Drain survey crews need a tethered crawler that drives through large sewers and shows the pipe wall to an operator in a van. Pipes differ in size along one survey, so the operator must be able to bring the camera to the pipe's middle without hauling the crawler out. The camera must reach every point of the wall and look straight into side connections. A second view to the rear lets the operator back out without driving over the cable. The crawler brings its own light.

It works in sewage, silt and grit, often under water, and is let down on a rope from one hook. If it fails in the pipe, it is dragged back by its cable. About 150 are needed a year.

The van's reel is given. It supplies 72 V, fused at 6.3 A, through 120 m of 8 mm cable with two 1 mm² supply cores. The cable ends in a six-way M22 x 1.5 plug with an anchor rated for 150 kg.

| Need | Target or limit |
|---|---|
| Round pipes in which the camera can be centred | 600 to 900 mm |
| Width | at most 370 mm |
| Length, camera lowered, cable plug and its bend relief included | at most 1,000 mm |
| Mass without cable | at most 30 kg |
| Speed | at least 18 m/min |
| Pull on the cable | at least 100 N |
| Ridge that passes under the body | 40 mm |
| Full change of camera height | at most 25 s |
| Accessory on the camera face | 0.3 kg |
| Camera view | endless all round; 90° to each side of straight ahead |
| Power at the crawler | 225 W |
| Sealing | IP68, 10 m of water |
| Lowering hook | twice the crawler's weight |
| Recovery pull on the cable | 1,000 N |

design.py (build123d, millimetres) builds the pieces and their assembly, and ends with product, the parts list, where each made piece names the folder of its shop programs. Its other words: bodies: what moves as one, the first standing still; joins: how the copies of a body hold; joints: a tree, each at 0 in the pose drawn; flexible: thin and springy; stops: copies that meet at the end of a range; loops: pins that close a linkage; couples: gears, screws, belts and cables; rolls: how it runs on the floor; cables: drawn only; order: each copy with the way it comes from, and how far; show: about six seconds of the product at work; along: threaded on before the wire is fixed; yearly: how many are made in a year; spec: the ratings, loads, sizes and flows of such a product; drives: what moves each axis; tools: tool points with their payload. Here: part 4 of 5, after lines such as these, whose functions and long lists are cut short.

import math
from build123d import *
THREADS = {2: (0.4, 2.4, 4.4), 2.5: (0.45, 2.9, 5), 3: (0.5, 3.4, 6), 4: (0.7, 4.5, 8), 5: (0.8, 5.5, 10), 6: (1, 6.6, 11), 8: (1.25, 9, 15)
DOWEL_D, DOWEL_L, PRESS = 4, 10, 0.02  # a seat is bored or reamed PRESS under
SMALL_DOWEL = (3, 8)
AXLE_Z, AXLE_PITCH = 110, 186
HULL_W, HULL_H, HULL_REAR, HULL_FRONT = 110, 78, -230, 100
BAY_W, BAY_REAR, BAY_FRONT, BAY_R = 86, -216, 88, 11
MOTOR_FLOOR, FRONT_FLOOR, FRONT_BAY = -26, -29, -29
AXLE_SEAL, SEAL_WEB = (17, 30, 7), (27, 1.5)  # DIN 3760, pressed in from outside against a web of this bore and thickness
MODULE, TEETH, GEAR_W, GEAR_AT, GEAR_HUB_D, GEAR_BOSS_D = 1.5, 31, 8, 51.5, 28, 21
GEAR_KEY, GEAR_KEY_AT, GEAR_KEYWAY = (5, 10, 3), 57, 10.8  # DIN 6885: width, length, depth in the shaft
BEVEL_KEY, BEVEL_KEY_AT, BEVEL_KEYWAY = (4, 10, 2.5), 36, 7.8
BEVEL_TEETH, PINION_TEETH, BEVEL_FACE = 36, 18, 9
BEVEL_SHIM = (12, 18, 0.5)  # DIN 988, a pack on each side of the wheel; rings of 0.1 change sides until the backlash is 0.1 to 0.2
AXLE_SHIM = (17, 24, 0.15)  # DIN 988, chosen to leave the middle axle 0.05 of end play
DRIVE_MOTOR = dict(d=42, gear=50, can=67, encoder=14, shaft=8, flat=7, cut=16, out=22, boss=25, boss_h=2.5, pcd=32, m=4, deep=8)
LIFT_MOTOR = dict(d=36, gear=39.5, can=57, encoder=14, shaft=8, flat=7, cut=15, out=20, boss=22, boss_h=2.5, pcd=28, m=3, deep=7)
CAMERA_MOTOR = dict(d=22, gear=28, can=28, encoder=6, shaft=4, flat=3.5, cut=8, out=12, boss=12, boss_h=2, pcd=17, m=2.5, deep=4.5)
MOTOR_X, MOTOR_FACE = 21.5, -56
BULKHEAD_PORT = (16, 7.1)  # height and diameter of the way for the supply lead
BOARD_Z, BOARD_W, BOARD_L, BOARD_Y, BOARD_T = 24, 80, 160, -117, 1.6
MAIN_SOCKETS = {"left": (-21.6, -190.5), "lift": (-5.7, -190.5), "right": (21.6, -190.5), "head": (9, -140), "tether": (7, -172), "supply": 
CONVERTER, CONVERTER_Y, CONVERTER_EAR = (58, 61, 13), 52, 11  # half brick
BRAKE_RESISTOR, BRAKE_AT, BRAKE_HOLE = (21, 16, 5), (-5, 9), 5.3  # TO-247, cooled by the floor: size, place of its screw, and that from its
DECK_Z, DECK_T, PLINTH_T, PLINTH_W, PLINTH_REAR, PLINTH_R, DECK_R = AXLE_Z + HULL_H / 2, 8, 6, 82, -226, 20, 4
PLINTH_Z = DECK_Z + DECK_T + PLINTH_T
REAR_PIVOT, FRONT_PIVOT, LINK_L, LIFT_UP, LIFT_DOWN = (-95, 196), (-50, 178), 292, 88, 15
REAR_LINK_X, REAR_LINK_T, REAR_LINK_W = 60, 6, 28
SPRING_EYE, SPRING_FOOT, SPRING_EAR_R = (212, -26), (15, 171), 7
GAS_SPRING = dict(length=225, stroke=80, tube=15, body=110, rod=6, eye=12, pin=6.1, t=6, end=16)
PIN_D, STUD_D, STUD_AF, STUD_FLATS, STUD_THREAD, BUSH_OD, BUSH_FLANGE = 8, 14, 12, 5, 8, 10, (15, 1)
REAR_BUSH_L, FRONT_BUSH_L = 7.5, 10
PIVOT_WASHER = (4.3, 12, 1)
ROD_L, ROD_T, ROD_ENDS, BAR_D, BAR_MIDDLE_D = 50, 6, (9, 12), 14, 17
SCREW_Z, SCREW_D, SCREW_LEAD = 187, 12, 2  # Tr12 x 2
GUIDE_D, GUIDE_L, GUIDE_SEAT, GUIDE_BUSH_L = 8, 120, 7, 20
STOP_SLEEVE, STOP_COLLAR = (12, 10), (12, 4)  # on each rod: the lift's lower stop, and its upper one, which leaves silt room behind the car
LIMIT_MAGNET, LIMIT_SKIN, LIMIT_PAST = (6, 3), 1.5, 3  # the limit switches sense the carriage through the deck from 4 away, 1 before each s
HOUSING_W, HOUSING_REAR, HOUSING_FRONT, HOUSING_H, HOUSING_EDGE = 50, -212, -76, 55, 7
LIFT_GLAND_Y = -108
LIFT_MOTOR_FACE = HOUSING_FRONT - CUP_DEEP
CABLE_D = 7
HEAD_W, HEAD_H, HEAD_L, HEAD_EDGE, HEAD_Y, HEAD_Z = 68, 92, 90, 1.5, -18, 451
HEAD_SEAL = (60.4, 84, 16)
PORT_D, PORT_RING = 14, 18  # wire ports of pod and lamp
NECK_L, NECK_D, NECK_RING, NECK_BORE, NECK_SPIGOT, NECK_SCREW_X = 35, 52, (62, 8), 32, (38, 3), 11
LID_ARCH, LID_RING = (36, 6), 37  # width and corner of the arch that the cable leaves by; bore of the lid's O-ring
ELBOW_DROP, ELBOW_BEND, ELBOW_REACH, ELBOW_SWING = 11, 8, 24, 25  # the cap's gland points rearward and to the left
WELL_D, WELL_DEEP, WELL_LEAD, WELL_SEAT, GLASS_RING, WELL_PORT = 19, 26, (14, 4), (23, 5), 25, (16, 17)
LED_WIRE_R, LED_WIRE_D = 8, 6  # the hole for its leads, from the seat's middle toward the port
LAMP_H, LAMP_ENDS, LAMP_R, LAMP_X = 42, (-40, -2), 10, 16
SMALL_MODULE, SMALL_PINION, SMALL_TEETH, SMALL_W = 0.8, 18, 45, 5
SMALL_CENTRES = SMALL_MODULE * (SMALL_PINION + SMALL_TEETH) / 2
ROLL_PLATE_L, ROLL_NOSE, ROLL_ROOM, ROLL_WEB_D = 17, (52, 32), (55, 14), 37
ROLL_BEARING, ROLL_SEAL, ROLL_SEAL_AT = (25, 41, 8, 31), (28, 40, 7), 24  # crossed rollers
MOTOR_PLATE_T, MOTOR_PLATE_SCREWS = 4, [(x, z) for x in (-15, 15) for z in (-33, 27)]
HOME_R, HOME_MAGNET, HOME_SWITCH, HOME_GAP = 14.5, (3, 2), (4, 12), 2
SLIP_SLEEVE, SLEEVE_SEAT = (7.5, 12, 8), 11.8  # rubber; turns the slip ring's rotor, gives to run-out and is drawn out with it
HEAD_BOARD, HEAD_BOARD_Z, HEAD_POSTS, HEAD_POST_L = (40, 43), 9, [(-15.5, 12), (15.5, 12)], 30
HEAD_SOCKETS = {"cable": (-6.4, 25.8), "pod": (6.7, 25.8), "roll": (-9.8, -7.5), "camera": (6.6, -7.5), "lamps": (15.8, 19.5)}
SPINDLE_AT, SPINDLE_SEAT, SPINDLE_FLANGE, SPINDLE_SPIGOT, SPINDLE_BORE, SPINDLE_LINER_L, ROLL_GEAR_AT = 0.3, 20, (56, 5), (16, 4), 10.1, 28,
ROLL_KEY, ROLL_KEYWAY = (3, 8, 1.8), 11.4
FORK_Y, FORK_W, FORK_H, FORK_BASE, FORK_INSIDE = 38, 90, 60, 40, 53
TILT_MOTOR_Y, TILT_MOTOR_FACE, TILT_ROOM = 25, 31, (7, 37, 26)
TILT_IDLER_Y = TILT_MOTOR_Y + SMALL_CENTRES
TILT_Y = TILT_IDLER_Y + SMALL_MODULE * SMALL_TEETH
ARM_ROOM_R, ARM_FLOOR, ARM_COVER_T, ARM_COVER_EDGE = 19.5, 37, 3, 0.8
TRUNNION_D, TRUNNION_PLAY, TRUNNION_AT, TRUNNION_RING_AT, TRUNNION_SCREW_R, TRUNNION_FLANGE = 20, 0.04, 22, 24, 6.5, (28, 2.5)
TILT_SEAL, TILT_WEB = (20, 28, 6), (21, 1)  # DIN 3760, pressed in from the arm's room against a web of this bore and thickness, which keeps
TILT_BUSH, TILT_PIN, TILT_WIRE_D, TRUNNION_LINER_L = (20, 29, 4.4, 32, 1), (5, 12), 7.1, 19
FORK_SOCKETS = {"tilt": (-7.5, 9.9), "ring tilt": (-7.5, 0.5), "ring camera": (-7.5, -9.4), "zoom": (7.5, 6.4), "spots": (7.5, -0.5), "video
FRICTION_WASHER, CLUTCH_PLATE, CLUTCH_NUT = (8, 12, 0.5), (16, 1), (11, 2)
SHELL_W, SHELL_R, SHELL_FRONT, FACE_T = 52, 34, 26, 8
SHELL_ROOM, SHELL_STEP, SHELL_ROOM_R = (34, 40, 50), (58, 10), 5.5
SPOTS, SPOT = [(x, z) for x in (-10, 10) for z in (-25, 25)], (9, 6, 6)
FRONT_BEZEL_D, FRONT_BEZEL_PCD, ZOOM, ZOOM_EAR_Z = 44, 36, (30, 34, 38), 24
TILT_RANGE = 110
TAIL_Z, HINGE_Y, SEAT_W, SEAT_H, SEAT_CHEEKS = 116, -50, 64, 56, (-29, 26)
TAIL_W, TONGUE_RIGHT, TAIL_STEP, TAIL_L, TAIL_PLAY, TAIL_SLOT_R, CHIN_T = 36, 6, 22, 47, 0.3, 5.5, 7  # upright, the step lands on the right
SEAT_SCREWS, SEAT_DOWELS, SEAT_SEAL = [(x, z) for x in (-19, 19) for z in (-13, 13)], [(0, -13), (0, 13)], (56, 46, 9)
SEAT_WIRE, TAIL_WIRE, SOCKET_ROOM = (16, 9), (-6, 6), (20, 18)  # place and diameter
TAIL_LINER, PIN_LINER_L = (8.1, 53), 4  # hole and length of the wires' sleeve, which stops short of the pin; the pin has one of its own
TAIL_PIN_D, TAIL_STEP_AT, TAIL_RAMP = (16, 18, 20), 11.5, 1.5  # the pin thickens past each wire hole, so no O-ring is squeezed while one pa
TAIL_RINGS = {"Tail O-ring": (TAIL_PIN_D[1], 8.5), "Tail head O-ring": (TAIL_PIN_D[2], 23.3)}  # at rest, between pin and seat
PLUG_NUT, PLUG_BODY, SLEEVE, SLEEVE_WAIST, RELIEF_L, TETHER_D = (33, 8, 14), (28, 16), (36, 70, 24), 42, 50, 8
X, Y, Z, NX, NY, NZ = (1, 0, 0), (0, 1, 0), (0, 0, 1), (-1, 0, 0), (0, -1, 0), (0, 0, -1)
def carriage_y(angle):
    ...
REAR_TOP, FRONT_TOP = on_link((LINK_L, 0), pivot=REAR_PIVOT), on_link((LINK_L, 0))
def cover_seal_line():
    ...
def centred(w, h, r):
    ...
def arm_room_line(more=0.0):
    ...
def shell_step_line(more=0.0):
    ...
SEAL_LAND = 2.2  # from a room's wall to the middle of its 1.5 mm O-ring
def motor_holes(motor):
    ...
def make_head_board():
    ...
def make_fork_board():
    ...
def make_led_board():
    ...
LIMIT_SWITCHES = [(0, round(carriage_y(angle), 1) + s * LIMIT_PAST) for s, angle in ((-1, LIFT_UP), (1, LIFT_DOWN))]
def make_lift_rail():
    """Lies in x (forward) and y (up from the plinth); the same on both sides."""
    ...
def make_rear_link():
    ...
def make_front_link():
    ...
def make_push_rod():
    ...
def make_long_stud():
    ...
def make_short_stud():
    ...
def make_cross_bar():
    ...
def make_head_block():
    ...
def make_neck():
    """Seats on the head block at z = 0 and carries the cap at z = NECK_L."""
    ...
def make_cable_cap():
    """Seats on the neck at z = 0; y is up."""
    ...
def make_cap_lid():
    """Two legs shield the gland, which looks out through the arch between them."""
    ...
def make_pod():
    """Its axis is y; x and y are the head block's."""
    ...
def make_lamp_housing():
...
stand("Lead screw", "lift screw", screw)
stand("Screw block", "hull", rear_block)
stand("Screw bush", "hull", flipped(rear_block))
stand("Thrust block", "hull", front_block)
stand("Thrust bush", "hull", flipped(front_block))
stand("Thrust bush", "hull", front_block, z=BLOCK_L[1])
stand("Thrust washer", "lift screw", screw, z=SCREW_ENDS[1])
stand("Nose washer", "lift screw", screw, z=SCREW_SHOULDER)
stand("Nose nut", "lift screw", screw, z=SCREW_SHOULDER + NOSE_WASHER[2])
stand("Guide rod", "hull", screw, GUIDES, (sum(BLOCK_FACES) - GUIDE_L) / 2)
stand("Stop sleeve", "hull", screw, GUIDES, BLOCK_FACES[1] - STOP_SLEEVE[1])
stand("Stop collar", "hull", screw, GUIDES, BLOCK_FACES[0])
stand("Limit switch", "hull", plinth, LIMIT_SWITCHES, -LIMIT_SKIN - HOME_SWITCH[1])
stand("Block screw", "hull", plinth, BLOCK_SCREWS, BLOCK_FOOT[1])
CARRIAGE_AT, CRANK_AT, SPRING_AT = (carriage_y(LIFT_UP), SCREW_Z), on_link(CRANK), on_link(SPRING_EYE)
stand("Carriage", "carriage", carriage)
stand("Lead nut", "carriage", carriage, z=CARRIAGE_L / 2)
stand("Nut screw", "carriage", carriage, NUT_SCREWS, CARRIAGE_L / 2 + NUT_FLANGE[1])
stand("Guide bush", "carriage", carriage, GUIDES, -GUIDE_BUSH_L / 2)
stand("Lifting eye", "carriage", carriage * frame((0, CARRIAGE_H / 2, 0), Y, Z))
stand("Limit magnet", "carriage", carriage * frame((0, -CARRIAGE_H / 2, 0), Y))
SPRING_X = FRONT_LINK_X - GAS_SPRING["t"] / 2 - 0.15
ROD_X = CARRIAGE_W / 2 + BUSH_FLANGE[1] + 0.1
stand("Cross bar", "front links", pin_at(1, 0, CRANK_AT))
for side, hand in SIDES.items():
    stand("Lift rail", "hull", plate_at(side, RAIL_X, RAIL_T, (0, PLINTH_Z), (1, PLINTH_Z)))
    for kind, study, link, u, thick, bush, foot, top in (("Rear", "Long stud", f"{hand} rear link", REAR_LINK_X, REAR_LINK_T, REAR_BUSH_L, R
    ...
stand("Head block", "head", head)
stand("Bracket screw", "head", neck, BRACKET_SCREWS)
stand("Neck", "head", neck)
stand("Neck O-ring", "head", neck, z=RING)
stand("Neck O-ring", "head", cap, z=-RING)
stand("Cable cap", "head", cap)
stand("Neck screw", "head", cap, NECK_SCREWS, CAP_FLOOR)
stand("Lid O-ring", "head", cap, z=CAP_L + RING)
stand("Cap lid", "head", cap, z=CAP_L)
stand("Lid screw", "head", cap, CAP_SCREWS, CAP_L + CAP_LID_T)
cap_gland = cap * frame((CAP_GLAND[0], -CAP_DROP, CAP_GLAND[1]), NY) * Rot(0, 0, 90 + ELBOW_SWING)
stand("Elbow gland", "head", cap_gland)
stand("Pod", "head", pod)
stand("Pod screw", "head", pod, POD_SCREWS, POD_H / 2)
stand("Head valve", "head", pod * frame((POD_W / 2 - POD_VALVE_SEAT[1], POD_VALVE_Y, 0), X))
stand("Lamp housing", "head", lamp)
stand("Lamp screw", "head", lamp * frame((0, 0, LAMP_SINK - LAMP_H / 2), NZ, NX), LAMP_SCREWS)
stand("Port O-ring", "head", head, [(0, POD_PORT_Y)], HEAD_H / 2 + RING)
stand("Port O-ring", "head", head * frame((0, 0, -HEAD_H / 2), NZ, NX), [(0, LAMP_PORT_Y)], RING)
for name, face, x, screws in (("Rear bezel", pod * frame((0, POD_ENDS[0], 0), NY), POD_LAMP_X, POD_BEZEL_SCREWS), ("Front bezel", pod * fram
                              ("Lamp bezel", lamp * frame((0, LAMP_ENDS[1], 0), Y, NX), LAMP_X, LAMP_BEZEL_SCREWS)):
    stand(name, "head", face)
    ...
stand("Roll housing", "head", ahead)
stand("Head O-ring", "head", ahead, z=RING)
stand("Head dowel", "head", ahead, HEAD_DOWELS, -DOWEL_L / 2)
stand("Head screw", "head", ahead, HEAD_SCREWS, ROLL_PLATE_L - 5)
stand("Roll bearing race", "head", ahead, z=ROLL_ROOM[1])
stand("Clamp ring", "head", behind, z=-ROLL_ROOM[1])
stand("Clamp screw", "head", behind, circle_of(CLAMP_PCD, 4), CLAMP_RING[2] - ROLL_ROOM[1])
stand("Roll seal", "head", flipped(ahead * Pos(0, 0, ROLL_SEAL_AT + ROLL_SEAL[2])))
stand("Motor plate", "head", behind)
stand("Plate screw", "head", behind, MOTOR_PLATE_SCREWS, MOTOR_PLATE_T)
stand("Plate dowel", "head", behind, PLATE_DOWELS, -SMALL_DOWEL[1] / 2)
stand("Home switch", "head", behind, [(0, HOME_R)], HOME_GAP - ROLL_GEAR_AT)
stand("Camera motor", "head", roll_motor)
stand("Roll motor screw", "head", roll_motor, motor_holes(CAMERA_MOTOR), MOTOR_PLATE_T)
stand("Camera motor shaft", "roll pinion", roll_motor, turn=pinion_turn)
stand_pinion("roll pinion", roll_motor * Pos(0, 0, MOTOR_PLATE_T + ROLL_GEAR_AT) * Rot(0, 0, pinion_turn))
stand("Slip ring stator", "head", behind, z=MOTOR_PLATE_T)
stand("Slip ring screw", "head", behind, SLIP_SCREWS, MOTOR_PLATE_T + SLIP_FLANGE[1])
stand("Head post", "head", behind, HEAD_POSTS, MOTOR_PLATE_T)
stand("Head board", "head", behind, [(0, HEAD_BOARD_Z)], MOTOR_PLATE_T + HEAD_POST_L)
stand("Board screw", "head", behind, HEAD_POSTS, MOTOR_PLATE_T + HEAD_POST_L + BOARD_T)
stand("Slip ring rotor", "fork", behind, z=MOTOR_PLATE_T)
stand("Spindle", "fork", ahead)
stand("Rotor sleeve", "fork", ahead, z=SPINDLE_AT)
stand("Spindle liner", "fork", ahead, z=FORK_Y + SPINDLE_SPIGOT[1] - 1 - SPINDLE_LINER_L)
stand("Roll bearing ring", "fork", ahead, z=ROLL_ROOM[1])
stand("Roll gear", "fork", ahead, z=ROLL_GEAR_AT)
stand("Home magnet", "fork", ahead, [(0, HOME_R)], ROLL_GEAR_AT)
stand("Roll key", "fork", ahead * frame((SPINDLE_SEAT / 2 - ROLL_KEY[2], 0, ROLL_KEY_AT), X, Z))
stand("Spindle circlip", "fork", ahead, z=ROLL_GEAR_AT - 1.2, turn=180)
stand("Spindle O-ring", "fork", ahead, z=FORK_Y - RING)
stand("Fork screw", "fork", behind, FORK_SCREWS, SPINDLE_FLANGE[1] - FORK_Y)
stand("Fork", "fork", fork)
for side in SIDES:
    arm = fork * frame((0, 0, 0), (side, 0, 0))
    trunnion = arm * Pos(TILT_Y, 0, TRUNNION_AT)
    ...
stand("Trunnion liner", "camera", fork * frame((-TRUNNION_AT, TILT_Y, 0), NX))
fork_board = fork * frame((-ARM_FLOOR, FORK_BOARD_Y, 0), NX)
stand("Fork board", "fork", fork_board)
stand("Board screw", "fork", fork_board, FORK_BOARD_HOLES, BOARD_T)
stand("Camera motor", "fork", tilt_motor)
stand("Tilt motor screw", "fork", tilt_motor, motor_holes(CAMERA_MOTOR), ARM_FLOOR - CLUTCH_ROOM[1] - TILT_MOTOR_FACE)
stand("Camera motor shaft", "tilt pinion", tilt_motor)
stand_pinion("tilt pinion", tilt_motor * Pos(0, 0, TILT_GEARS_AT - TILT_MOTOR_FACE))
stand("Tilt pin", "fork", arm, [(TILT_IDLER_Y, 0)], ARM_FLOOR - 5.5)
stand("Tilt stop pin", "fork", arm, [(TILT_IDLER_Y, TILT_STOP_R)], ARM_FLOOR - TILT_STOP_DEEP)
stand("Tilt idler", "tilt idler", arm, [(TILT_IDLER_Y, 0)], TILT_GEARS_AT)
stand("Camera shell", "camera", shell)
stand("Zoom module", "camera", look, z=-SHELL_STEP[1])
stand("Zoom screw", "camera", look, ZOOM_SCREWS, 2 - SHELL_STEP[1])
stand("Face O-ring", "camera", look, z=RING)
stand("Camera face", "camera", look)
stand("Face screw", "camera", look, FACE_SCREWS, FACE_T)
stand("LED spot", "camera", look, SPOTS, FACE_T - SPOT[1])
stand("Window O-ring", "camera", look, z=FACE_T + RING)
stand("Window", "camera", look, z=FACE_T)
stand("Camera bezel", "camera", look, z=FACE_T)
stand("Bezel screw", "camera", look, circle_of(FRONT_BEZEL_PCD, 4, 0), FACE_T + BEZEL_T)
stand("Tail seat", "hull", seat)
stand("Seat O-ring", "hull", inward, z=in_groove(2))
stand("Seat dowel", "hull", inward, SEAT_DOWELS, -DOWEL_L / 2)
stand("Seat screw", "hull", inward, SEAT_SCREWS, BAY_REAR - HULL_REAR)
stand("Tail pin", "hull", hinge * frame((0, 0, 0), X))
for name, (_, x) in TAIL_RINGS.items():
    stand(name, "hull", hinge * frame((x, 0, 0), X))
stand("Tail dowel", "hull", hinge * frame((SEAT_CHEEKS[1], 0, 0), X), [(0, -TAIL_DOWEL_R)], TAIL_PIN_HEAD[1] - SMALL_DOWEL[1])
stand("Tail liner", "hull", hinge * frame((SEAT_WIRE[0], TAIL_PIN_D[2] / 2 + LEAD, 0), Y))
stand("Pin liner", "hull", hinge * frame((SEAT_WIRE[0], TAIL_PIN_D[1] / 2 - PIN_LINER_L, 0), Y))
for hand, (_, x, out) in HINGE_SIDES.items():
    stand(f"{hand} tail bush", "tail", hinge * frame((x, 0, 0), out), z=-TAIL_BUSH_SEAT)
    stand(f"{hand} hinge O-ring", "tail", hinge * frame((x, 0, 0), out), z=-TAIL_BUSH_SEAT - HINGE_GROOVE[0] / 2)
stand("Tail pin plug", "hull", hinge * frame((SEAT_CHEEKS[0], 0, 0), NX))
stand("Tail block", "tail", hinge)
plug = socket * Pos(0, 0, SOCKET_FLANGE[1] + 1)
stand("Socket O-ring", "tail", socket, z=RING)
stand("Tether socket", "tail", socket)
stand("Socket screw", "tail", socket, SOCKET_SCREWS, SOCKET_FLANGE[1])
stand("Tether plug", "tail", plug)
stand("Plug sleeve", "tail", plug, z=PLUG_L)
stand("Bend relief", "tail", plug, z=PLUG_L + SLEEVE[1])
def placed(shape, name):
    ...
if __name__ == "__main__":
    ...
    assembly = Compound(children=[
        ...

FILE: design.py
        *placed(make_tube(GUIDE_D, *STOP_SLEEVE), "Stop sleeve"),  # Stop sleeve
        *placed(make_tube(GUIDE_D, *STOP_COLLAR), "Stop collar"),  # Stop collar
        *placed(make_dowel(*HOME_SWITCH), "Limit switch"),  # Limit switch
        *placed(make_dowel(*LIMIT_MAGNET), "Limit magnet"),  # Limit magnet
        *placed(make_lifting_eye(), "Lifting eye"),  # Lifting eye
        *placed(make_cap_screw(5, 25), "Block screw"),  # Block screw
        *placed(make_lift_rail(), "Lift rail"),  # Lift rail
        *placed(make_cap_screw(4, 16), "Rail screw"),  # Rail screw
        *placed(make_rear_link(), "Rear link"),  # Rear link
        *placed(make_front_link(), "Front link"),  # Front link
        *placed(make_long_stud(), "Long stud"),  # Long stud
        *placed(make_short_stud(), "Short stud"),  # Short stud
        *placed(make_flanged_bush(PIN_D, BUSH_OD, REAR_BUSH_L, *BUSH_FLANGE), "Rear link bush"),  # Rear link bush
        *placed(make_flanged_bush(PIN_D, BUSH_OD, FRONT_BUSH_L, *BUSH_FLANGE), "Front link bush"),  # Front link bush
        *placed(make_tube(*PIVOT_WASHER), "Pivot washer"),  # Pivot washer
        *placed(make_button_screw(4, 8), "Pivot screw"),  # Pivot screw
        *placed(make_tube(*PIVOT_WASHER), "Bar washer"),  # Bar washer
        *placed(make_button_screw(4, 8), "Bar screw"),  # Bar screw
        *placed(make_cross_bar(), "Cross bar"),  # Cross bar
        *placed(make_push_rod(), "Push rod"),  # Push rod
        *placed(make_flanged_bush(PIN_D, BUSH_OD, 8, *BUSH_FLANGE), "Rod foot bush"),  # Rod foot bush
        *placed(make_flanged_bush(BAR_D, BAR_D + 2, 8, 22, 1), "Rod head bush"),  # Rod head bush
        *placed(make_shoulder_screw(PIN_D, 8), "Rod pin"),  # Rod pin
        *placed(make_shoulder_screw(6, 6), "Spring top pin"),  # Spring top pin
        *placed(make_shoulder_screw(6, 12), "Spring foot pin"),  # Spring foot pin
        *placed(make_tube(6.2, 10, 5.5), "Spring spacer"),  # Spring spacer
        *placed(make_spring_tube(), "Gas spring tube"),  # Gas spring tube
        *placed(make_spring_rod(), "Gas spring rod"),  # Gas spring rod
        *placed(make_head_block(), "Head block"),  # Head block
        *placed(make_button_screw(3, 6), "Bracket screw"),  # Bracket screw
        *placed(make_neck(), "Neck"),  # Neck
        *placed(make_o_ring(NECK_SPIGOT[0] + 0.6), "Neck O-ring"),  # Neck O-ring
        *placed(make_cable_cap(), "Cable cap"),  # Cable cap
        *placed(make_cap_screw(4, 50), "Neck screw"),  # Neck screw
        *placed(make_elbow_gland(), "Elbow gland"),  # Elbow gland
        *placed(make_o_ring(LID_RING), "Lid O-ring"),  # Lid O-ring
        *placed(make_cap_lid(), "Cap lid"),  # Cap lid
        *placed(make_sunk_screw(2.5, 10), "Lid screw"),  # Lid screw
        *placed(make_pod(), "Pod"),  # Pod
        *placed(make_cap_screw(3, 45), "Pod screw"),  # Pod screw
        *placed(make_fill_valve(5), "Head valve"),  # Head valve
        *placed(make_lamp_housing(), "Lamp housing"),  # Lamp housing
        *placed(make_cap_screw(4, 40), "Lamp screw"),  # Lamp screw
        *placed(make_o_ring(PORT_RING), "Port O-ring"),  # Port O-ring
        *placed(make_rear_bezel(), "Rear bezel"),  # Rear bezel
        *placed(make_front_bezel(), "Front bezel"),  # Front bezel
        *placed(make_lamp_bezel(), "Lamp bezel"),  # Lamp bezel
        *placed(make_sunk_screw(2.5, 10), "Bezel screw"),  # Bezel screw
        *placed(make_glass(), "Window"),  # Window
        *placed(make_o_ring(GLASS_RING), "Window O-ring"),  # Window O-ring
        *placed(make_rear_camera(), "Rear camera"),  # Rear camera
        *placed(make_led_board(), "LED board"),  # LED board
        *placed(make_thermal_pad(), "Thermal pad"),  # Thermal pad
        *placed(make_roll_housing(), "Roll housing"),  # Roll housing
        *placed(make_laid_ring(centred(*HEAD_SEAL), 1.5), "Head O-ring"),  # Head O-ring
        *placed(make_dowel(DOWEL_D, DOWEL_L), "Head dowel"),  # Head dowel
        *placed(make_cap_screw(4, 20), "Head screw"),  # Head screw
        *placed(make_outer_ring(ROLL_BEARING), "Roll bearing race"),  # Roll bearing race
        *placed(make_inner_ring(ROLL_BEARING), "Roll bearing ring"),  # Roll bearing ring
        *placed(make_clamp_ring(), "Clamp ring"),  # Clamp ring
        *placed(make_sunk_screw(2.5, 8), "Clamp screw"),  # Clamp screw
        *placed(make_shaft_seal(ROLL_SEAL), "Roll seal"),  # Roll seal
        *placed(make_motor_plate(), "Motor plate"),  # Motor plate
        *placed(make_sunk_screw(3, 10), "Plate screw"),  # Plate screw
        *placed(make_dowel(*SMALL_DOWEL), "Plate dowel"),  # Plate dowel
        *placed(make_dowel(*HOME_SWITCH), "Home switch"),  # Home switch
        *placed(make_motor_case(CAMERA_MOTOR), "Camera motor"),  # Camera motor
        *placed(make_motor_shaft(CAMERA_MOTOR), "Camera motor shaft"),  # Camera motor shaft
        *placed(make_sunk_screw(2.5, 8), "Roll motor screw"),  # Roll motor screw
        *placed(make_sunk_screw(2.5, 8), "Tilt motor screw"),  # Tilt motor screw
        *placed(make_camera_pinion(), "Camera pinion"),  # Camera pinion
        *placed(make_clutch_hub(), "Clutch hub"),  # Clutch hub
        *placed(make_shim(FRICTION_WASHER), "Friction washer"),  # Friction washer
        *placed(make_clutch_plate(), "Clutch plate"),  # Clutch plate
        *placed(make_disc_spring(), "Disc spring"),  # Disc spring
        *placed(make_clutch_nut(), "Clutch nut"),  # Clutch nut
        *placed(make_slip_ring_stator(), "Slip ring stator"),  # Slip ring stator
        *placed(make_slip_ring_rotor(), "Slip ring rotor"),  # Slip ring rotor
        *placed(make_cap_screw(2.5, 5), "Slip ring screw"),  # Slip ring screw
        *placed(make_standoff(HEAD_POST_L), "Head post"),  # Head post
        *placed(make_head_board(), "Head board"),  # Head board
        *placed(make_spindle(), "Spindle"),  # Spindle
        *placed(make_tube(*SLIP_SLEEVE), "Rotor sleeve"),  # Rotor sleeve
        *placed(make_liner(SPINDLE_BORE, 0.5, SPINDLE_LINER_L), "Spindle liner"),  # Spindle liner
        *placed(make_roll_gear(), "Roll gear"),  # Roll gear
        *placed(make_dowel(*HOME_MAGNET), "Home magnet"),  # Home magnet
        *placed(make_key(ROLL_KEY), "Roll key"),  # Roll key
        *placed(make_circlip(19, 24, 1.2), "Spindle circlip"),  # Spindle circlip
        *placed(make_o_ring(SPINDLE_SPIGOT[0] + 0.6), "Spindle O-ring"),  # Spindle O-ring
        *placed(make_sunk_screw(3, 12), "Fork screw"),  # Fork screw
        *placed(make_fork(), "Fork"),  # Fork
        *placed(make_arm_cover(), "Arm cover"),  # Arm cover
        *placed(make_laid_ring(arm_room_line(SEAL_LAND), 1.5), "Arm O-ring"),  # Arm O-ring
        *placed(make_sunk_screw(2.5, 8), "Arm screw"),  # Arm screw
        *placed(make_fork_board(), "Fork board"),  # Fork board
        *placed(make_shaft_seal((TRUNNION_D - TRUNNION_PLAY, *TILT_SEAL[1:])), "Tilt seal"),  # Tilt seal
        *placed(make_tilt_bush(), "Tilt bush"),  # Tilt bush
        *placed(make_tilt_gear(), "Tilt gear"),  # Tilt gear
        *placed(make_hollow_trunnion(), "Hollow trunnion"),  # Hollow trunnion
        *placed(make_liner(TILT_WIRE_D, 0.5, TRUNNION_LINER_L), "Trunnion liner"),  # Trunnion liner
        *placed(make_cap_screw(2.5, 20), "Trunnion screw"),  # Trunnion screw
        *placed(make_o_ring(TRUNNION_D - 2.65), "Trunnion O-ring"),  # Trunnion O-ring
        *placed(make_dowel(*TILT_PIN), "Tilt pin"),  # Tilt pin
        *placed(make_dowel(*SMALL_DOWEL), "Tilt stop pin"),  # Tilt stop pin
        *placed(make_tilt_idler(), "Tilt idler"),  # Tilt idler
        *placed(make_camera_shell(), "Camera shell"),  # Camera shell
        *placed(make_zoom_module(), "Zoom module"),  # Zoom module
        *placed(make_cap_screw(2.5, 8), "Zoom screw"),  # Zoom screw
        *placed(make_laid_ring(shell_step_line(SEAL_LAND - 0.2), 1.5), "Face O-ring"),  # Face O-ring
        *placed(make_camera_face(), "Camera face"),  # Camera face
        *placed(make_sunk_screw(2.5, 14), "Face screw"),  # Face screw
        *placed(make_spot(), "LED spot"),  # LED spot
        *placed(make_camera_bezel(), "Camera bezel"),  # Camera bezel
        *placed(make_tail_seat(), "Tail seat"),  # Tail seat
        *placed(make_laid_ring(centred(*SEAT_SEAL), 2), "Seat O-ring"),  # Seat O-ring
        *placed(make_dowel(DOWEL_D, DOWEL_L), "Seat dowel"),  # Seat dowel
        *placed(make_cap_screw(5, 25), "Seat screw"),  # Seat screw

        *placed(make_tail_pin(), "Tail pin"),  # Tail pin
        *placed(make_dowel(*SMALL_DOWEL), "Tail dowel"),  # Tail dowel
        *placed(make_left_tail_bush(), "Left tail bush"),  # Left tail bush
        *placed(make_right_tail_bush(), "Right tail bush"),  # Right tail bush
        *placed(make_o_ring(TAIL_PIN_D[0] - 0.4, 2), "Left hinge O-ring"),  # Left hinge O-ring
        *placed(make_o_ring(TAIL_PIN_D[1] - 0.4, 2), "Right hinge O-ring"),  # Right hinge O-ring
        *placed(make_o_ring(TAIL_PIN_D[1] - 2.65), "Tail O-ring"),  # Tail O-ring
        *placed(make_o_ring(TAIL_PIN_D[2] - 2.65), "Tail head O-ring"),  # Tail head O-ring
        *placed(make_screw_plug(), "Tail pin plug"),  # Tail pin plug
        *placed(make_liner(TAIL_LINER[0], 1, TAIL_LINER[1]), "Tail liner"),  # Tail liner
        *placed(make_liner(TAIL_LINER[0], 1, PIN_LINER_L), "Pin liner"),  # Pin liner
        *placed(make_tail_block(), "Tail block"),  # Tail block
        *placed(make_o_ring(SOCKET_ROOM[0] + 0.6), "Socket O-ring"),  # Socket O-ring
        *placed(make_tether_socket(), "Tether socket"),  # Tether socket
        *placed(make_sunk_screw(3, 10), "Socket screw"),  # Socket screw
        *placed(make_tether_plug(), "Tether plug"),  # Tether plug
        *placed(make_plug_sleeve(), "Plug sleeve"),  # Plug sleeve
        *placed(make_bend_relief(), "Bend relief"),  # Bend relief
    ])


# ---- The product

ALU, STAINLESS, SHEET, GEAR_STEEL, SHAFT_STEEL = "aluminium 6061-T6", "stainless steel 303", "stainless steel 304", "alloy steel 42CrMo4", "stainless steel 420"
BRONZE, ACETAL, WET_PLASTIC = "phosphor bronze", "acetal (POM)", "plastic, filled PPS with solid lubricant"  # PPS takes up under 0.1 % of water
BRIGHT, GREY, STEEL = "silver anodised aluminium", "grey anodised aluminium", "stainless steel"
DRIVE_MOTOR_NAME = "planetary gear motor 42 mm, 24 V, 60 rpm, 5 N m, 2.8 A, encoder"
LIFT_MOTOR_NAME = "planetary gear motor 36 mm, 24 V, 110 rpm, 1.5 N m, 1 A, encoder"
CAMERA_MOTOR_NAME = "planetary gear motor 22 mm, 24 V, 16 rpm, 0.4 N m, 0.15 A, encoder"
TYRE_NAME = "pneumatic tyre 2.50-4 with inner tube, block tread, 220 x 65, 75 kg, 2 bar"  # run at 1 bar, and at 2 bar for 10 m of water
SCREW_NAME = "lead screw Tr12 x 2, rolled, with machined ends and flanged bronze nut"
SPRING_NAME = "gas spring with eyes 6/15, stroke 80, length 225, 50 N, stainless"
ROLL_BEARING_NAME = "crossed roller bearing RB 2508, 25 x 41 x 8"
PINION_BEARING_NAME = "flanged ball bearing F6801, 12 x 21 x 5"
IDLER_BEARING_NAME = "drawn cup needle bearing HK0810, 8 x 12 x 10"
SLIP_RING_NAME = "capsule slip ring 12.4 mm, 12 ways, 2 A"
HALL_SWITCH_NAME = "Hall switch 4 x 12, 3.3 V, open drain"


def thread(d, start, end, pitch=None, male=False):
    return {"male": male, "d": d, "pitch": pitch or THREADS[d][0], "from": list(start), "to": list(end)}


def made(folder, material, finish, threads=None):
    return {"folder": folder, "material": material, "finish": finish} | ({"threads": threads} if threads else {})


def unit(name, material, finish, grams, threads=None):
    return {"bought": name, "material": material, "finish": finish, "grams": grams} | ({"threads": threads} if threads else {})


def stainless(name):
    return {"bought": name, "material": "stainless steel 304", "finish": STEEL}


def o_ring(bore, cord=1.5):
    return unit(f"O-ring {round(bore - 0.15)} x {cord}, NBR 70", "rubber NBR", "black rubber", round(0.003 * (bore + cord) * cord ** 2, 2))


def seal(size, grams):
    return unit("rotary shaft seal {} x {} x {}, type DC, two sprung lips back to back, nbr".format(*size), "rubber", "black rubber", grams)


def key(size):
    return unit(f"parallel key DIN6885 A {size[0]} x {size[0]} x {size[1]}, steel C45", "steel C45", "bright steel", round(0.007 * size[0] ** 2 * size[1], 1))


def circlip(size, grams):
    return unit(f"shaft circlip DIN 471 {size}", "spring steel", "blackened spring steel", grams) | {"flexible": True}


def shim(size):
    bore, d, t = size
    return unit(f"shim ring DIN 988 {bore} x {d} x {t}, A2", "stainless steel 304", STEEL, round(0.006 * (d * d - bore * bore) * t, 1))


def plastic_bush(size):
    return unit(f"flanged plain bush {size}, plastic, under-water grade", WET_PLASTIC, "dark grey plastic", 0.7)


def liner(bore, d, length):
    return unit(f"nylon sleeve bush {bore} x {d} x {length}", "PA6", "white plastic", round(0.0009 * (d * d - bore * bore) * length, 1))


def shoulder_screw(d, length):
    m, deep = SHOULDERS[d][:2]
    return unit(f"shoulder screw {d} x {length}, M{m}, A2, with locking patch", "stainless steel 304", STEEL, round(0.15 * d * d), [thread(m, (0, 0, 0), (0, 0, -deep), male=True)])


def standoff(length, grams):
    return unit(f"hexagon standoff M3 x {length}, male and female, brass", "brass", "brass", grams, [thread(3, (0, 0, 0), (0, 0, -4), male=True), thread(3, (0, 0, length), (0, 0, length - 8))])


def valve(finish, grams):
    return unit("air fill valve M8 x 1 with sealing face and cap", "brass", finish, grams, [thread(8, (0, 0, 0), (0, 0, -7), 1, True)])


def motor_case(name, motor, grams):
    return unit(name, "steel and zinc", "grey zinc steel", grams, [thread(motor["m"], (x, y, 0), (x, y, -motor["deep"])) for x, y in motor_holes(motor)])


STUD_THREADS = [thread(6, (0, 0, -2), (0, 0, -STUD_THREAD), male=True)]


def copies(name, *bodies):
    """The copies of a piece; only those on these bodies, if any are named."""
    return [f"{name}-{k + 1}" for k, (body, _) in enumerate(PLACES[name]) if not bodies or body in bodies]


def entry(copy):
    name, _, number = copy.rpartition("-")
    return PLACES[name][int(number) - 1]


def one(name, body):
    return copies(name, body)[0]


def joined(name, to, how, *bodies):
    """Each copy of name with the nearest copy of to on its body."""
    near = lambda a, b: (entry(a)[1].position - entry(b)[1].position).length
    return [[a, min(copies(to, entry(a)[0]), key=lambda b: near(a, b)), how] for a in copies(name, *bodies)]


def put(which, travel, way=1):
    """Steps that bring these copies (or all of a piece) in: from a direction, or along their own z (1) or against it (-1)."""
    steps = {}
    for copy in copies(which) if isinstance(which, str) else which:
        start = way if isinstance(way, tuple) else tuple(round(way * v, 4) + 0.0 for v in Plane(entry(copy)[1]).z_dir)
        steps.setdefault(start, []).append(copy)
    return [{"put": names, "from": list(start), "travel": travel} for start, names in steps.items()]


def together(names, travel, way):
    return [{"put": list(names), "from": list(way), "travel": travel}]


def stretched_on(names):
    return [{"put": [copy], "in_place": "opened"} for copy in names]


def group(name, first, steps):
    return [{"group": name, "steps": [{"put": [first]}, *steps]}]


def half(name, side):
    """The copies of a piece on one side of the hull."""
    names = copies(name)
    return names[len(names) // 2:] if side > 0 else names[:len(names) // 2]


def drive_side_order(side):
    hand, out, back, steps = SIDES[side], (side, 0, 0), (-side, 0, 0), []
    steps += put(half("Idler pin", side), 30)
    for race, ring in zip(half("Inner bearing race", side), half("Inner bearing ring", side)):
        steps += together((race, ring), 30, out)
    for wheel in WHEELS:
        body, middle = f"{hand} {wheel}", wheel == WHEELS[1]
        steps += group(f"{body} axle", one("Middle axle" if middle else "Axle", body), put(copies("Axle shim", body), 40, -1) + put(copies("Gear key", body), 10) + put(copies("Axle gear", body), 40, -1))
        steps += together([f"@{body} axle"], 60, out)
    body = f"{hand} {WHEELS[1]}"
    slid_on = lambda copy, by: [{"put": [copy], "path": [[-side * by, 0, 0], [0, 0, 80]]}]
    outer, inner = copies("Bevel shim", body)
    steps += slid_on(outer, 18) + put(copies("Bevel key", body), 10) + slid_on(one("Bevel wheel", body), 18) + slid_on(inner, 6) + slid_on(one("Axle circlip", body), 6)
    for idler, cup, needles in zip(half("Idler", side), half("Idler bearing cup", side), half("Idler bearing needles", side)):
        steps += group(idler, idler, together((cup, needles), 15, back)) + together([f"@{idler}"], 30, out)
    bearings = [step for pair in zip(half("Outer bearing race", side), half("Outer bearing ring", side)) for step in together(pair, 40, back)]
    steps += group(f"{hand} cover", half("Side cover", side)[0], bearings + put(half("Cover O-ring", side), 10, back))
    return steps + together([f"@{hand} cover"], 70, out) + put(half("Cover screw", side), 25) + put(half("Axle seal", side), 40)


def motor_order(side):
    """The pinion's set screw goes in through the bulkhead's underside."""
    body = f"{SIDES[side]} motor"
    rear, front = zip(half("Pinion bearing race", side), copies("Pinion bearing ring", body))
    return (together(rear, 15, NY) + together(front, 15, Y) + together((half("Drive motor", side)[0], one("Drive motor shaft", body)), 40, NY) + put(half("Drive motor screw", side), 35)
            + put(copies("Bevel pinion", body), 35, Y) + put(copies("Pinion set screw", body), 35))


def wheel_order(side):
    hand, out, steps = SIDES[side], (side, 0, 0), []
    for wheel in (WHEELS[1], WHEELS[0], WHEELS[2]):
        body = f"{hand} {wheel}"
        if wheel == WHEELS[1]:
            steps += group(body, one("Middle rim", body), put(copies("Middle tyre", body), 30))
        else:
            inner, outer = copies("Rim half", body)
            steps += group(body, one("Hub extension", body), put([inner], 50, out) + together((one("Tyre", body), one("Inner tube", body)), 80, out) + put([outer], 50, out) + put(copies("Rim screw", body), 45))
        steps += together([f"@{body}"], 60, out) + put(copies("Wheel washer", body), 60) + put(copies("Wheel bolt", body), 70)
    return steps


def window_order(k, bezel, body="head"):
    pair = slice(2 * k, 2 * k + 2)
    return put(copies("Window O-ring")[pair], 10) + put(copies("Window")[pair], 10) + put(bezel, 10) + put(copies("Bezel screw")[4 * k:4 * k + 4], 15)


def pinion_order(body, travel, way):
    """The clutch is stacked and set aside, and goes onto the motor's shaft as one."""
    outer, inner = copies("Friction washer", body)
    stack = [outer, one("Camera pinion", body), inner, *[one(name, body) for name in ("Clutch plate", "Disc spring", "Clutch nut")]]
    return group(body, one("Clutch hub", body), [step for copy in stack for step in put([copy], 12, tuple(-v for v in way))]) + together([f"@{body}"], travel, way)


def pivot_order(body):
    return put(copies("Pivot washer", body), 10) + put(copies("Pivot screw", body), 12)


def link_order(kind, side):
    link = half(f"{kind} link", side)[0]
    spring = together(half("Gas spring tube", side) + half("Gas spring rod", side), 30, (-side, 0, 0)) + put(half("Spring top pin", side), 16)
    return group(link, link, put(half(f"{kind} link bush", side), 15) + spring * (kind == "Front")) + together([f"@{link}"], 30, (side, 0, 0))


ORDER = [{"put": ["Hull-1"]}, *put("Seat dowel", 15, NY),
         *group("tail", "Tail seat-1", group("tail block", "Tail block-1", [step for hand in HINGE_SIDES for step in put(f"{hand} hinge O-ring", 12) + put(f"{hand} tail bush", 10)]) + together(["@tail block"], 60, Z)
                + put("Tail dowel", 10) + group("tail pin", "Tail pin-1", put("Pin liner", 10) + stretched_on([f"{name}-1" for name in TAIL_RINGS])) + together(["@tail pin"], 70, X) + put("Tail liner", 60) + put("Tail pin plug", 15)
                + put("Socket O-ring", 10) + put("Tether socket", 15) + put("Socket screw", 15) + put("Seat O-ring", 10)),
         *together(["@tail"], 20, NY), *put("Seat screw", 30),
         *[step for side in SIDES for step in drive_side_order(side)],
         *group("drive motors", "Bulkhead-1", put("Bulkhead liner", 30) + [step for side in SIDES for step in motor_order(side)]),
         *put("Bulkhead dowel", 75), {"put": ["@drive motors"], "path": [[0, -12, 0], [0, 0, 80]]}, *put("Bulkhead screw", 60), *put("Rib screw", 70),
         *put("Converter", 80), *put("Converter screw", 70), *put("Brake resistor", 80), *put("Resistor screw", 70),
         *put("Board post", 70), *group("main board", "Main board-1", put("Brake relay", 15)), *together(["@main board"], 30, Z), *put(copies("Board screw", "hull"), 25), *put("Deck dowel", 15),
         *group("lift motor", "Motor cup-1", together(("Lift motor-1", "Lift motor shaft-1"), 30, NY) + put("Lift motor screw", 35) + put("Coupling", 30) + put("Coupling set screw", 20)
                + put("Cup seal", 25, Y) + stretched_on(["Cup O-ring-1"])),
         *group("lift housing", "Lift housing-1", together(["@lift motor"], 140, Y) + put("Cup screw", 20) + put("Cable gland", 15) + put("Housing O-ring", 10, NZ)),
         # The lift motor's lead and the head cable hang through the deck's port; their plugs, which fit no other socket, go onto the main board while the deck is held 60 mm above the hull
         *group("deck", "Deck-1", put("Deck O-ring", 10, NZ) + put("Limit switch", 15, NZ) + put("Lift dowel", 15) + together(["@lift housing"], 20, Z) + put("Housing screw", 60)),
         *together(["@deck"], 20, Z), *put("Deck screw", 25), *put("Notch screw", 25),
         *group("screw", "Lead screw-1", group("carriage", "Carriage-1", put("Guide bush", 25) + put("Lead nut", 25) + put("Nut screw", 15) + put("Lifting eye", 20) + put("Limit magnet", 5, NZ)) + together(["@carriage"], 140, Y)
                + put("Thrust washer", 35) + put("Guide rod", 135) + put("Stop sleeve", 25) + put("Stop collar", 20, NY)
                + [step for kind, way in (("Screw", NY), ("Thrust", Y)) for step in group(f"{kind} block", f"{kind} block-1", put(f"{kind} bush", 20)) + together([f"@{kind} block"], 35, way)]
                + put("Nose washer", 15) + put("Nose nut", 15) + put("Coupling slider", 10, NY)),
         *together(["@screw"], 50, Z), *put("Block screw", 35), *put("Hull valve", 15),
         *put("Cross bar", 20, Z),
         *[step for side in SIDES for rod in half("Push rod", side) for step in group(rod, rod, put(half("Rod foot bush", side) + half("Rod head bush", side), 12)) + together([f"@{rod}"], 45, (side, 0, 0))],
         *[{"put": half("Lift rail", side), "path": [[0, 0, 7], [side * 50, 0, 0]]} for side in SIDES], *put("Rail screw", 25), *put("Rod pin", 40), *put(copies("Long stud", "hull") + copies("Short stud", "hull"), 12),
         # The shell is hung in the fork empty; the plugs of zoom and spots go out through the hollow trunnion, widest first, before the zoom module goes in
         *group("camera", "Fork-1", put("Tilt seal", 20) + put("Tilt bush", 15) + put("Tilt pin", 15) + put("Tilt stop pin", 15) + put("Camera shell", 80, Y)
                + [step for side, name in ((-1, "Hollow trunnion"), (1, "Tilt gear")) for step in group(name, f"{name}-1", stretched_on(half("Trunnion O-ring", side))) + together([f"@{name}"], 30, (side, 0, 0))]
                + put("Trunnion liner", 30) + put("Trunnion screw", 30) + put("Zoom module", 60) + put("Zoom screw", 25) + put("Face O-ring", 10)
                + group("face", "Camera face-1", put("LED spot", 12) + window_order(3, "Camera bezel")) + together(["@face"], 15, Y) + put("Face screw", 20)
                + put("Spindle O-ring", 10, NY) + group("spindle", "Spindle-1", put("Spindle liner", 40)) + together(["@spindle"], 15, NY) + put("Fork screw", 20)),
         # The slip ring's two plugs go ahead of it through the spindle into the empty motor room; all six are plugged into the fork board before the arms are closed
         *group("roll unit", "Roll housing-1", together(("Roll bearing race-1", "Roll bearing ring-1"), 30, NY) + put("Clamp ring", 20) + put("Clamp screw", 25) + put("Roll seal", 15, Y) + together(["@camera"], 45, Y)
                + put("Roll key", 4) + group("roll gear", "Roll gear-1", put("Home magnet", 5, -1)) + together(["@roll gear"], 20, NY) + put("Spindle circlip", 8, NY) + put("Plate dowel", 12)
                + group("motor plate", "Motor plate-1", together(("Camera motor-1", "Camera motor shaft-1"), 20, NY) + put("Roll motor screw", 15) + pinion_order("roll pinion", 12, Y)
                        + together(("Slip ring stator-1", "Slip ring rotor-1"), 20, NY) + put("Slip ring screw", 12) + put("Rotor sleeve", 12) + put("Home switch", 15) + put("Head post", 10))
                + together(["@motor plate"], 20, NY) + put("Plate screw", 15)
                + together(("Camera motor-2", "Camera motor shaft-2"), 100, NX) + put("Tilt motor screw", 20) + pinion_order("tilt pinion", 15, X) + put("Tilt idler", 15)
                + put("Fork board", 12) + put(copies("Board screw", "fork"), 15) + put("Arm O-ring", 10) + put("Arm cover", 10) + put("Arm screw", 15)
                + put("Head board", 45) + put(copies("Board screw", "head"), 12)),
         # The leads of pod, lamps and cap reach out of the head block's mouth; they are plugged into the head board just before the roll unit slides in
         *group("head", "Head block-1", put("Head dowel", 15) + put("Bracket screw", 12) + put("Port O-ring", 10)
                + group("pod", "Pod-1", put("Rear camera", 25) + put(copies("Thermal pad")[:3], 12) + put(copies("LED board")[:3], 12) + window_order(0, "Rear bezel") + window_order(1, "Front bezel") + put("Head valve", 12))
                + together(["@pod"], 15, Z) + put("Pod screw", 55)
                + group("lamp", "Lamp housing-1", put(copies("Thermal pad")[3:], 12) + put(copies("LED board")[3:], 12) + window_order(2, "Lamp bezel")) + together(["@lamp"], 15, NZ) + put("Lamp screw", 55)
                + put(["Neck O-ring-1"], 10) + put("Neck", 15) + put(["Neck O-ring-2"], 10) + put("Cable cap", 15) + put("Neck screw", 75) + put("Elbow gland", 15) + put("Lid O-ring", 10) + put("Cap lid", 10) + put("Lid screw", 15)
                + put("Head O-ring", 10) + together(["@roll unit"], 90, Y) + put("Head screw", 25) + put(copies("Long stud", "head") + copies("Short stud", "head"), 12)),
         *put("Spring spacer", 10), *together(["@head"], 60, Z),
         *[step for side in SIDES for step in link_order("Front", side)], *put("Bar washer", 10), *put("Bar screw", 12), *put("Spring foot pin", 25),
         *[step for side in SIDES for step in link_order("Rear", side)], *pivot_order("hull"), *pivot_order("head"),
         *[step for side in SIDES for step in wheel_order(side)],
         *group("tether plug", "Tether plug-1", put("Plug sleeve", 25) + put("Bend relief", 40)), *together(["@tether plug"], 20, NY)]


def hinge_joint(name, on, moves, at, axis=X, **more):
    return {"name": name, "type": "hinge", "on": on, "moves": moves, "at": list(at), "axis": list(axis), **more}


def geared(follows, drive, ratio, *between):
    return {"follows": follows, "drive": drive, "ratio": ratio, "between": list(between)}


JOINTS, COUPLES, LOOPS = [], [], []
for side, hand in SIDES.items():
    u, drive = side * (GEAR_AT + GEAR_W / 2), f"{hand} drive"
    train = [f"{hand} {WHEELS[0]}", *[f"{hand} idler {k}" for k in (1, 2, 3)], f"{hand} {WHEELS[1]}", *[f"{hand} idler {k}" for k in (4, 5, 6)], f"{hand} {WHEELS[2]}"]
    wheel_of = lambda body: one("Idler" if "idler" in body else "Axle gear", body)
    joint_of = lambda k: train[k] if k else drive
    JOINTS += [hinge_joint(joint_of(k), "hull", body, (u, (k - 4) * MODULE * TEETH, AXLE_Z)) for k, body in enumerate(train)]
    COUPLES += [geared(train[k], joint_of(k - 1), -1, wheel_of(train[k]), wheel_of(train[k - 1])) for k in range(1, len(train))]
    JOINTS.append(hinge_joint(f"{hand} motor", "hull", f"{hand} motor", (side * MOTOR_X, MOTOR_FACE, AXLE_Z), Y))
    COUPLES.append(geared(f"{hand} motor", train[4], side * BEVEL_TEETH / PINION_TEETH, one("Bevel pinion", f"{hand} motor"), one("Bevel wheel", train[4])))
JOINTS += [hinge_joint("lift", "hull", "front links", (0, *FRONT_PIVOT), range=[LIFT_DOWN - LIFT_UP, 0]),
           hinge_joint("head level", "front links", "head", (0, *FRONT_TOP)),
           {"name": "carriage", "type": "slide", "on": "hull", "moves": "carriage", "at": [0, *CARRIAGE_AT], "axis": list(Y), "range": [0, carriage_y(LIFT_DOWN) - CARRIAGE_AT[0]]},
           hinge_joint("lift screw", "hull", "lift screw", (0, LIFT_MOTOR_FACE, SCREW_Z), Y)]
COUPLES.append(geared("lift screw", "carriage", -360 / SCREW_LEAD, "Lead screw-1", "Lead nut-1") | {"unit": True})
for side, hand in SIDES.items():
    link, spring, rod = side * (REAR_LINK_X + REAR_LINK_T / 2), side * SPRING_X, side * (ROD_X + ROD_T / 2)
    slack = GAS_SPRING["length"] - math.dist(SPRING_AT, SPRING_FOOT)
    JOINTS += [hinge_joint(f"{hand} rear link", "hull", f"{hand} rear link", (link, *REAR_PIVOT)),
               hinge_joint(f"{hand} rod", "carriage", f"{hand} rod", (rod, *CARRIAGE_AT)),
               hinge_joint(f"{hand} spring eye", "front links", f"{hand} spring tube", (spring, *SPRING_AT)),
               {"name": f"{hand} spring", "type": "slide", "on": f"{hand} spring tube", "moves": f"{hand} spring rod", "at": [spring, *SPRING_FOOT],
                "axis": list(Vector(0, SPRING_FOOT[0] - SPRING_AT[0], SPRING_FOOT[1] - SPRING_AT[1]).normalized()), "range": [slack - GAS_SPRING["stroke"], slack]}]
    LOOPS += [{"between": [f"{hand} rear link", "head"], "at": [link, *REAR_TOP], "axis": list(X)},
              {"between": [f"{hand} rod", "front links"], "at": [rod, *CRANK_AT], "axis": list(X)},
              {"between": [f"{hand} spring rod", "hull"], "at": [spring, *SPRING_FOOT], "axis": list(X)}]
CAMERA_Y, CAMERA_RATIO = HEAD_Y + FORK_Y, -SMALL_TEETH / SMALL_PINION
JOINTS += [hinge_joint("camera roll", "head", "fork", (0, HEAD_Y + ROLL_ROOM[1], HEAD_Z), Y),
           hinge_joint("roll pinion", "head", "roll pinion", (0, HEAD_Y, HEAD_Z - SMALL_CENTRES), Y),
           hinge_joint("tilt", "fork", "camera", (0, CAMERA_Y + TILT_Y, HEAD_Z), range=[-TILT_RANGE, TILT_RANGE]),
           hinge_joint("tilt idler", "fork", "tilt idler", (ARM_FLOOR, CAMERA_Y + TILT_IDLER_Y, HEAD_Z)),
           hinge_joint("tilt pinion", "fork", "tilt pinion", (ARM_FLOOR, CAMERA_Y + TILT_MOTOR_Y, HEAD_Z)),
           hinge_joint("tail", "hull", "tail", (0, HULL_REAR + HINGE_Y, TAIL_Z), NX, range=[0, 90])]
COUPLES += [geared("roll pinion", "camera roll", CAMERA_RATIO, "Camera pinion-1", "Roll gear-1"), geared("tilt idler", "tilt", -1, "Tilt idler-1", "Tilt gear-1"),
            geared("tilt pinion", "tilt idler", CAMERA_RATIO, "Camera pinion-2", "Tilt idler-1")]

BODIES = {}
for name in PLACES:
    for copy in copies(name):
        BODIES.setdefault(entry(copy)[0], []).append(copy)


def lead(d, colour, start, *way):
    """A cable that sets off toward start. way: the body that it lies on, then its points, and last the direction in which it arrives."""
    points, body = [], None
    for item in way[:-1]:
        if isinstance(item, str):
            body = item
        else:
            points.append((body, Vector(*item)))
    legs = [(b[1] - a[1]).normalized() for a, b in zip(points, points[1:])]
    headings = [Vector(start), *[a + b for a, b in zip(legs, legs[1:])], Vector(way[-1])]
    return {"d": d, "finish": f"{colour} rubber", "through": [[body, list(p), list(h.normalized())] for (body, p), h in zip(points, headings)]}


def main_socket(name, dx=0.0):
    x, y = MAIN_SOCKETS[name]
    return x + dx, y, AXLE_Z + BOARD_Z + BOARD_T + 2


def head_socket(name, dx=0.0):
    x, z = HEAD_SOCKETS[name]
    return x + dx, HEAD_Y - MOTOR_PLATE_T - HEAD_POST_L - BOARD_T - 2, HEAD_Z + z


def fork_socket(name):
    return Plane(fork_board).from_local_coords((*FORK_SOCKETS[name], BOARD_T + 1.5))


def in_elbow(reach):
    return elbow.from_local_coords((reach, 0, ELBOW_DROP))


def through_tail(z):
    """From the tether's socket, through the hollow pin, into the hull."""
    x, y = TAIL_WIRE[0], HULL_REAR + HINGE_Y
    return ("tail", (x, y - TAIL_L + 4, z), (x, y - 16, z), "hull", (x, y - 7, z), (x + 2.1, y - 2.1, z), (x + 7, y, z), (SEAT_WIRE[0] - 7, y, z), (SEAT_WIRE[0] - 2.1, y + 2.1, z), (SEAT_WIRE[0], y + 7, z),
            (SEAT_WIRE[0], y + 14, z), (SEAT_WIRE[0], BAY_REAR - 8, z), (SEAT_WIRE[0], BAY_REAR - 1, z))


TETHER_AT, PORT_Z, TERMINAL_Z = plug.position.Y - PLUG_L - PLUG_BODY[1], AXLE_Z + BULKHEAD_PORT[0], AXLE_Z + FRONT_FLOOR + CONVERTER[2] + 4
GLAND_Z, CAP_AT, elbow = PLINTH_Z + HOUSING_H, cap_gland.position, Plane(cap_gland)
RESISTOR_LEADS = (BRAKE_AT[0] + BRAKE_RESISTOR[0] - BRAKE_HOLE + 4, BRAKE_AT[1], AXLE_Z + FRONT_FLOOR + BRAKE_RESISTOR[2] / 2)
DRIVE_END, LIFT_END, TILT_AT = MOTOR_FACE - 1.032 * motor_end(DRIVE_MOTOR), LIFT_MOTOR_FACE - motor_end(LIFT_MOTOR) - 2, CAMERA_Y + TILT_Y
ARM_X, TILT_END, LED_X = 2.2 - FORK_W / 2, TILT_MOTOR_FACE - motor_end(CAMERA_MOTOR) - 2.2, LAMP_X - LED_WIRE_R

CABLES = [lead(TETHER_D, "black", NY, "tail", (0, TETHER_AT, TAIL_Z), (0, -440, TAIL_Z), (0, -480, TAIL_Z), (0, -590, 60), (0, -720, TETHER_D / 2), NY),
          lead(1.5, "blue", Y, *through_tail(TAIL_Z + 1.6), (15, -209, 124), (14.4, -204, 140), (13, -192, 146), (9, -177, 148), main_socket("tether"), NZ),
          # A free loop of 260 between the glands; the elbow throws it to the left, so that it folds beside the carriage and bends no tighter than R38
          lead(CABLE_D, "black", Z, "hull", (0, LIFT_GLAND_Y, GLAND_Z - 6), (0, LIFT_GLAND_Y, GLAND_Z + GLAND_H + 2), (-6, -121, 272),
               "head", (-25, -203, 398), in_elbow(ELBOW_REACH + 2), in_elbow(ELBOW_BEND), -elbow.x_dir),
          lead(3, "grey", NZ, "hull", (-2, LIFT_END, SCREW_Z - 9.3), (-2, LIFT_END + 1, 166), (0, -202, DECK_Z), (3, -205, 132), (4, -206, 108), (-5.5, -207, 98), (-15, -207, 108), (-13, -207, 126), (-8.5, -199, 137),
               main_socket("lift"), Y),
          lead(2, "grey", NY, "head", (0, -86.2, HEAD_Z - SMALL_CENTRES - 4.4), (-4, -94, 431), (-8, -84, 442), head_socket("roll"), Y),
          lead(1.5, "grey", NY, "head", (0, -40, HEAD_Z), (6, -47, 444), (14, -50, 436), (17, -58, 433), (15, -69, 437), (8, -67, 443.5), head_socket("camera"), Y),
          lead(1.5, "grey", NX, "fork", (TILT_END, 45, HEAD_Z - 4.4), (-38, 47, HEAD_Z - 6), fork_socket("tilt") - (0, 10, 0), fork_socket("tilt"), Y)]
CABLES += [lead(1.8, "grey", Y, "fork", (0, -10, HEAD_Z + z), (0, 23, HEAD_Z + z), (-7, 30.5, HEAD_Z + z), (-31, 30.5, HEAD_Z + 2 * z), fork_socket(name) - (0, 22, 0), fork_socket(name) - (0, 10, 0), fork_socket(name), Y)
           for name, z in (("ring tilt", -1), ("ring camera", 1))]
CABLES += [lead(1, colour, Y, "fork", fork_socket(name), fork_socket(name) + (0, 7, 0), (ARM_X, TILT_AT - 14, (fork_socket(name).Z + HEAD_Z + z) / 2), (ARM_X, TILT_AT - 5, HEAD_Z + z),
                "camera", (-38, TILT_AT, HEAD_Z + z), (-32, TILT_AT, HEAD_Z + z), (-ZOOM[0] / 2, TILT_AT, HEAD_Z + z), X) for name, colour, z in (("zoom", "red", -1.1), ("spots", "white", 0), ("video", "black", 1.1))]
for (_, y), x in zip(LIMIT_SWITCHES, (-4, -6.6)):
    run = [(0, y, PLINTH_Z - LIMIT_SKIN - HOME_SWITCH[1]), (x, y - 6, 145.5), (x - 1, -58, 146), (x - 1, -110, 151), (x - 1, -160, 150), (x - 1, -180, 146), (x - 1, -198, 145.5),
           (x - 3, -210, 132), (x - 4, -210, 106), (x - 9, -209, 99), (x - 13, -204, 107), (x - 6, -204, 130), (x - 1, -198, 137.6), main_socket("lift", x + 6)]
    CABLES += [lead(0.8, colour, NZ, "hull", *[Vector(at) + (dx, 0, 0) for at in run], Y) for colour, dx in (("red", -0.85), ("black", 0), ("white", 0.85))]
for side, hand in SIDES.items():
    colour, x = ("black", "red")[side > 0], side * 1.3
    CABLES += [lead(1.5, colour, Y, *through_tail(TAIL_Z - 0.8 + side * 0.8), (12 + x, -204, 117 + x), (x + 2, -186, PORT_Z - 3), (x, -166, PORT_Z), (x, -60, PORT_Z), (x, -30, PORT_Z), (side * 8, 16, 120),
                    (side * 10, CONVERTER_Y - 24, TERMINAL_Z), NZ),
               lead(2.2, colour, Z, "hull", (side * 10, CONVERTER_Y + 24, TERMINAL_Z), (side * 8, 56, 130), (side * 2, 0, 138), main_socket("supply", side * 1.5), NY),
               lead(3, "grey", NY, "hull", (side * MOTOR_X, DRIVE_END, AXLE_Z + 8.4), (side * MOTOR_X, -197, 118.4), (side * MOTOR_X, -207, 128), (side * MOTOR_X, -197.5, 137.6), main_socket(hand), Y),
               lead(1.5, colour, X, "hull", Vector(RESISTOR_LEADS) + (0, 5 * side, 0), (19, 9 + 4 * side, 90), (14, 6 + 2 * side, 108), (x - 4, -6, 132), (x - 13, -36, 144), (x - 14, -60, 146), main_socket("brake", x), NZ),
               lead(1.5, ("blue", "red")[side > 0], NZ, "hull", (1, LIFT_GLAND_Y + side, GLAND_Z - 6), (7, LIFT_GLAND_Y + side - 2, 207.5), (15 + side, -122, 205 - side), (15 + side, -182, 205 - side), (18.3, x - 195, 194),
                    (17.5, x - 196, 177), (6.5, x - 197, 165), (6 + x, -202, DECK_Z), (8 + x, -211, 130), (8, x - 211, 104), (1, x - 212, 96), (-6, x - 212, 104), (-3, x - 211, 124),
                    (x, -208, 140), (x + 1, -197, 146), (x + 1, -180, 146), (x + 2, -160, 152), (x + 7, -144, 150), main_socket("head", x), NZ),
               lead(1.5, ("blue", "red")[side > 0], -elbow.x_dir, "head", in_elbow(ELBOW_BEND) + (side, 0, 0), (CAP_AT.X + side, CAP_AT.Y, CAP_AT.Z - 3), (CAP_AT.X + side, CAP_AT.Y, CAP_AT.Z + 6), (3 + side, CAP_AT.Y, 443), (side, -149, HEAD_Z), (side, -120, HEAD_Z), (side, -97, HEAD_Z),
                    (side - 4, -78, 450), (side - 11, -67, 457), (side - 13, -75, 465), (side - 12, -88, 466), (side - 9, -92, 474), (side - 7, -80, 478), head_socket("cable", side), Y),
               lead(1.2, "white", NY, "head", (side * LED_X, -25, 384), (side * 7, -33, 384.5), (side * 4.5, -37, 396), (side * 4.5, -37, 409), (side * 10, -40, 415), (side * 15, -60, 424), (side * 12, -76, 438 + side), head_socket("lamps", side), Y),
               lead(1.2, "white", NY, "head", (side * LED_X, -50, 517), (side * 7, -57, 516.5), (side * 3, -60, 507), (side * 3, -60, 494), (side * 3, -63, 484), (x + 3, -72, 471), (x + 5, -88, 465), (x + 8, -94, 472), (x + 9, -84, 478), head_socket("pod", side * 3), Y),
               lead(1.2, "white", Y, "head", (side * LED_X, -115 + 21 * (side < 0), 517), (side * LED_X, -84, 517), (side * LED_X, -73, 517), (side * 6.5, -66, 516), (side * 3, -64, 507), (side * 3, -64, 494), (side * 3, -66, 483),
                    (x + 2, -76, 473), (x + 3, -88, 469), (x + 6, -91, 475), (x + 6, -80, 479), head_socket("pod", side), Y)]
CABLES += [lead(0.8, colour, NY, "head", (x, HEAD_Y + ROLL_GEAR_AT - HOME_GAP - HOME_SWITCH[1], HEAD_Z + HOME_R), (x - 3, -38, 464), (x - 9, -45, 450), (x - 14, -49, 436), (x - 17, -58, 433), (x - 15, -68, 438),
                (x - 12, -65, 443.5), head_socket("roll", x - 2), Y) for colour, x in (("red", -1), ("black", 0), ("white", 1))]
CABLES += [lead(0.8, colour, Y, "camera", (1.3 * x + dx, TILT_AT + SHELL_FRONT - SHELL_STEP[1], HEAD_Z + z * 0.6), (1.2 * x + dx, TILT_AT + SHELL_FRONT - 6, HEAD_Z + z * 0.8), (x + dx, TILT_AT + SHELL_FRONT - 1, HEAD_Z + z), Y)
           for x, z in SPOTS for colour, dx in (("red", 1), ("black", -1))]

product = {
    "name": "Tethered sewer inspection crawler with camera lift",
    "yearly": 150,
    "pieces": {
        "Hull": made("hull", ALU, BRIGHT),
        "Side cover": made("side_cover", ALU, BRIGHT),
        "Cover O-ring": o_ring(cover_seal_line().outer_wire().length / math.pi - 2, 2),
        "Cover screw": stainless("ISO10642 M4x16"),
        "Idler pin": unit("hardened and ground pin 8 h6 x 18, 60 HRC", "bearing steel", "ground steel", 7),
        "Idler": made("idler", GEAR_STEEL, "blackened steel"),
        "Idler bearing cup": unit(IDLER_BEARING_NAME, "case-hardened sheet steel", "bright steel", 1.65),
        "Idler bearing needles": unit(IDLER_BEARING_NAME, "bearing steel 100Cr6 needles in a steel cage", "bright steel", 1.35),
        "Axle": made("axle", SHAFT_STEEL, STEEL),
        "Middle axle": made("middle_axle", SHAFT_STEEL, STEEL),
        "Inner bearing race": {"bought": "BEARING 6903"},
        "Inner bearing ring": {"bought": "BEARING 6903"},
        "Outer bearing race": {"bought": "BEARING 6003"},
        "Outer bearing ring": {"bought": "BEARING 6003"},
        "Axle seal": seal(AXLE_SEAL, 7.4),
        "Gear key": key(GEAR_KEY),
        "Axle gear": made("axle_gear", GEAR_STEEL, "blackened steel"),
        "Bevel wheel": unit("stock bevel gear m 1.5, 36 teeth, bore 12 with keyway, hardened", "steel C45", "blackened steel", 125),
        "Bevel key": key(BEVEL_KEY),
        "Bevel shim": shim(BEVEL_SHIM),
        "Axle shim": shim(AXLE_SHIM),
        "Axle circlip": circlip("12 x 1, groove 11.5 x 1.1", 0.5),
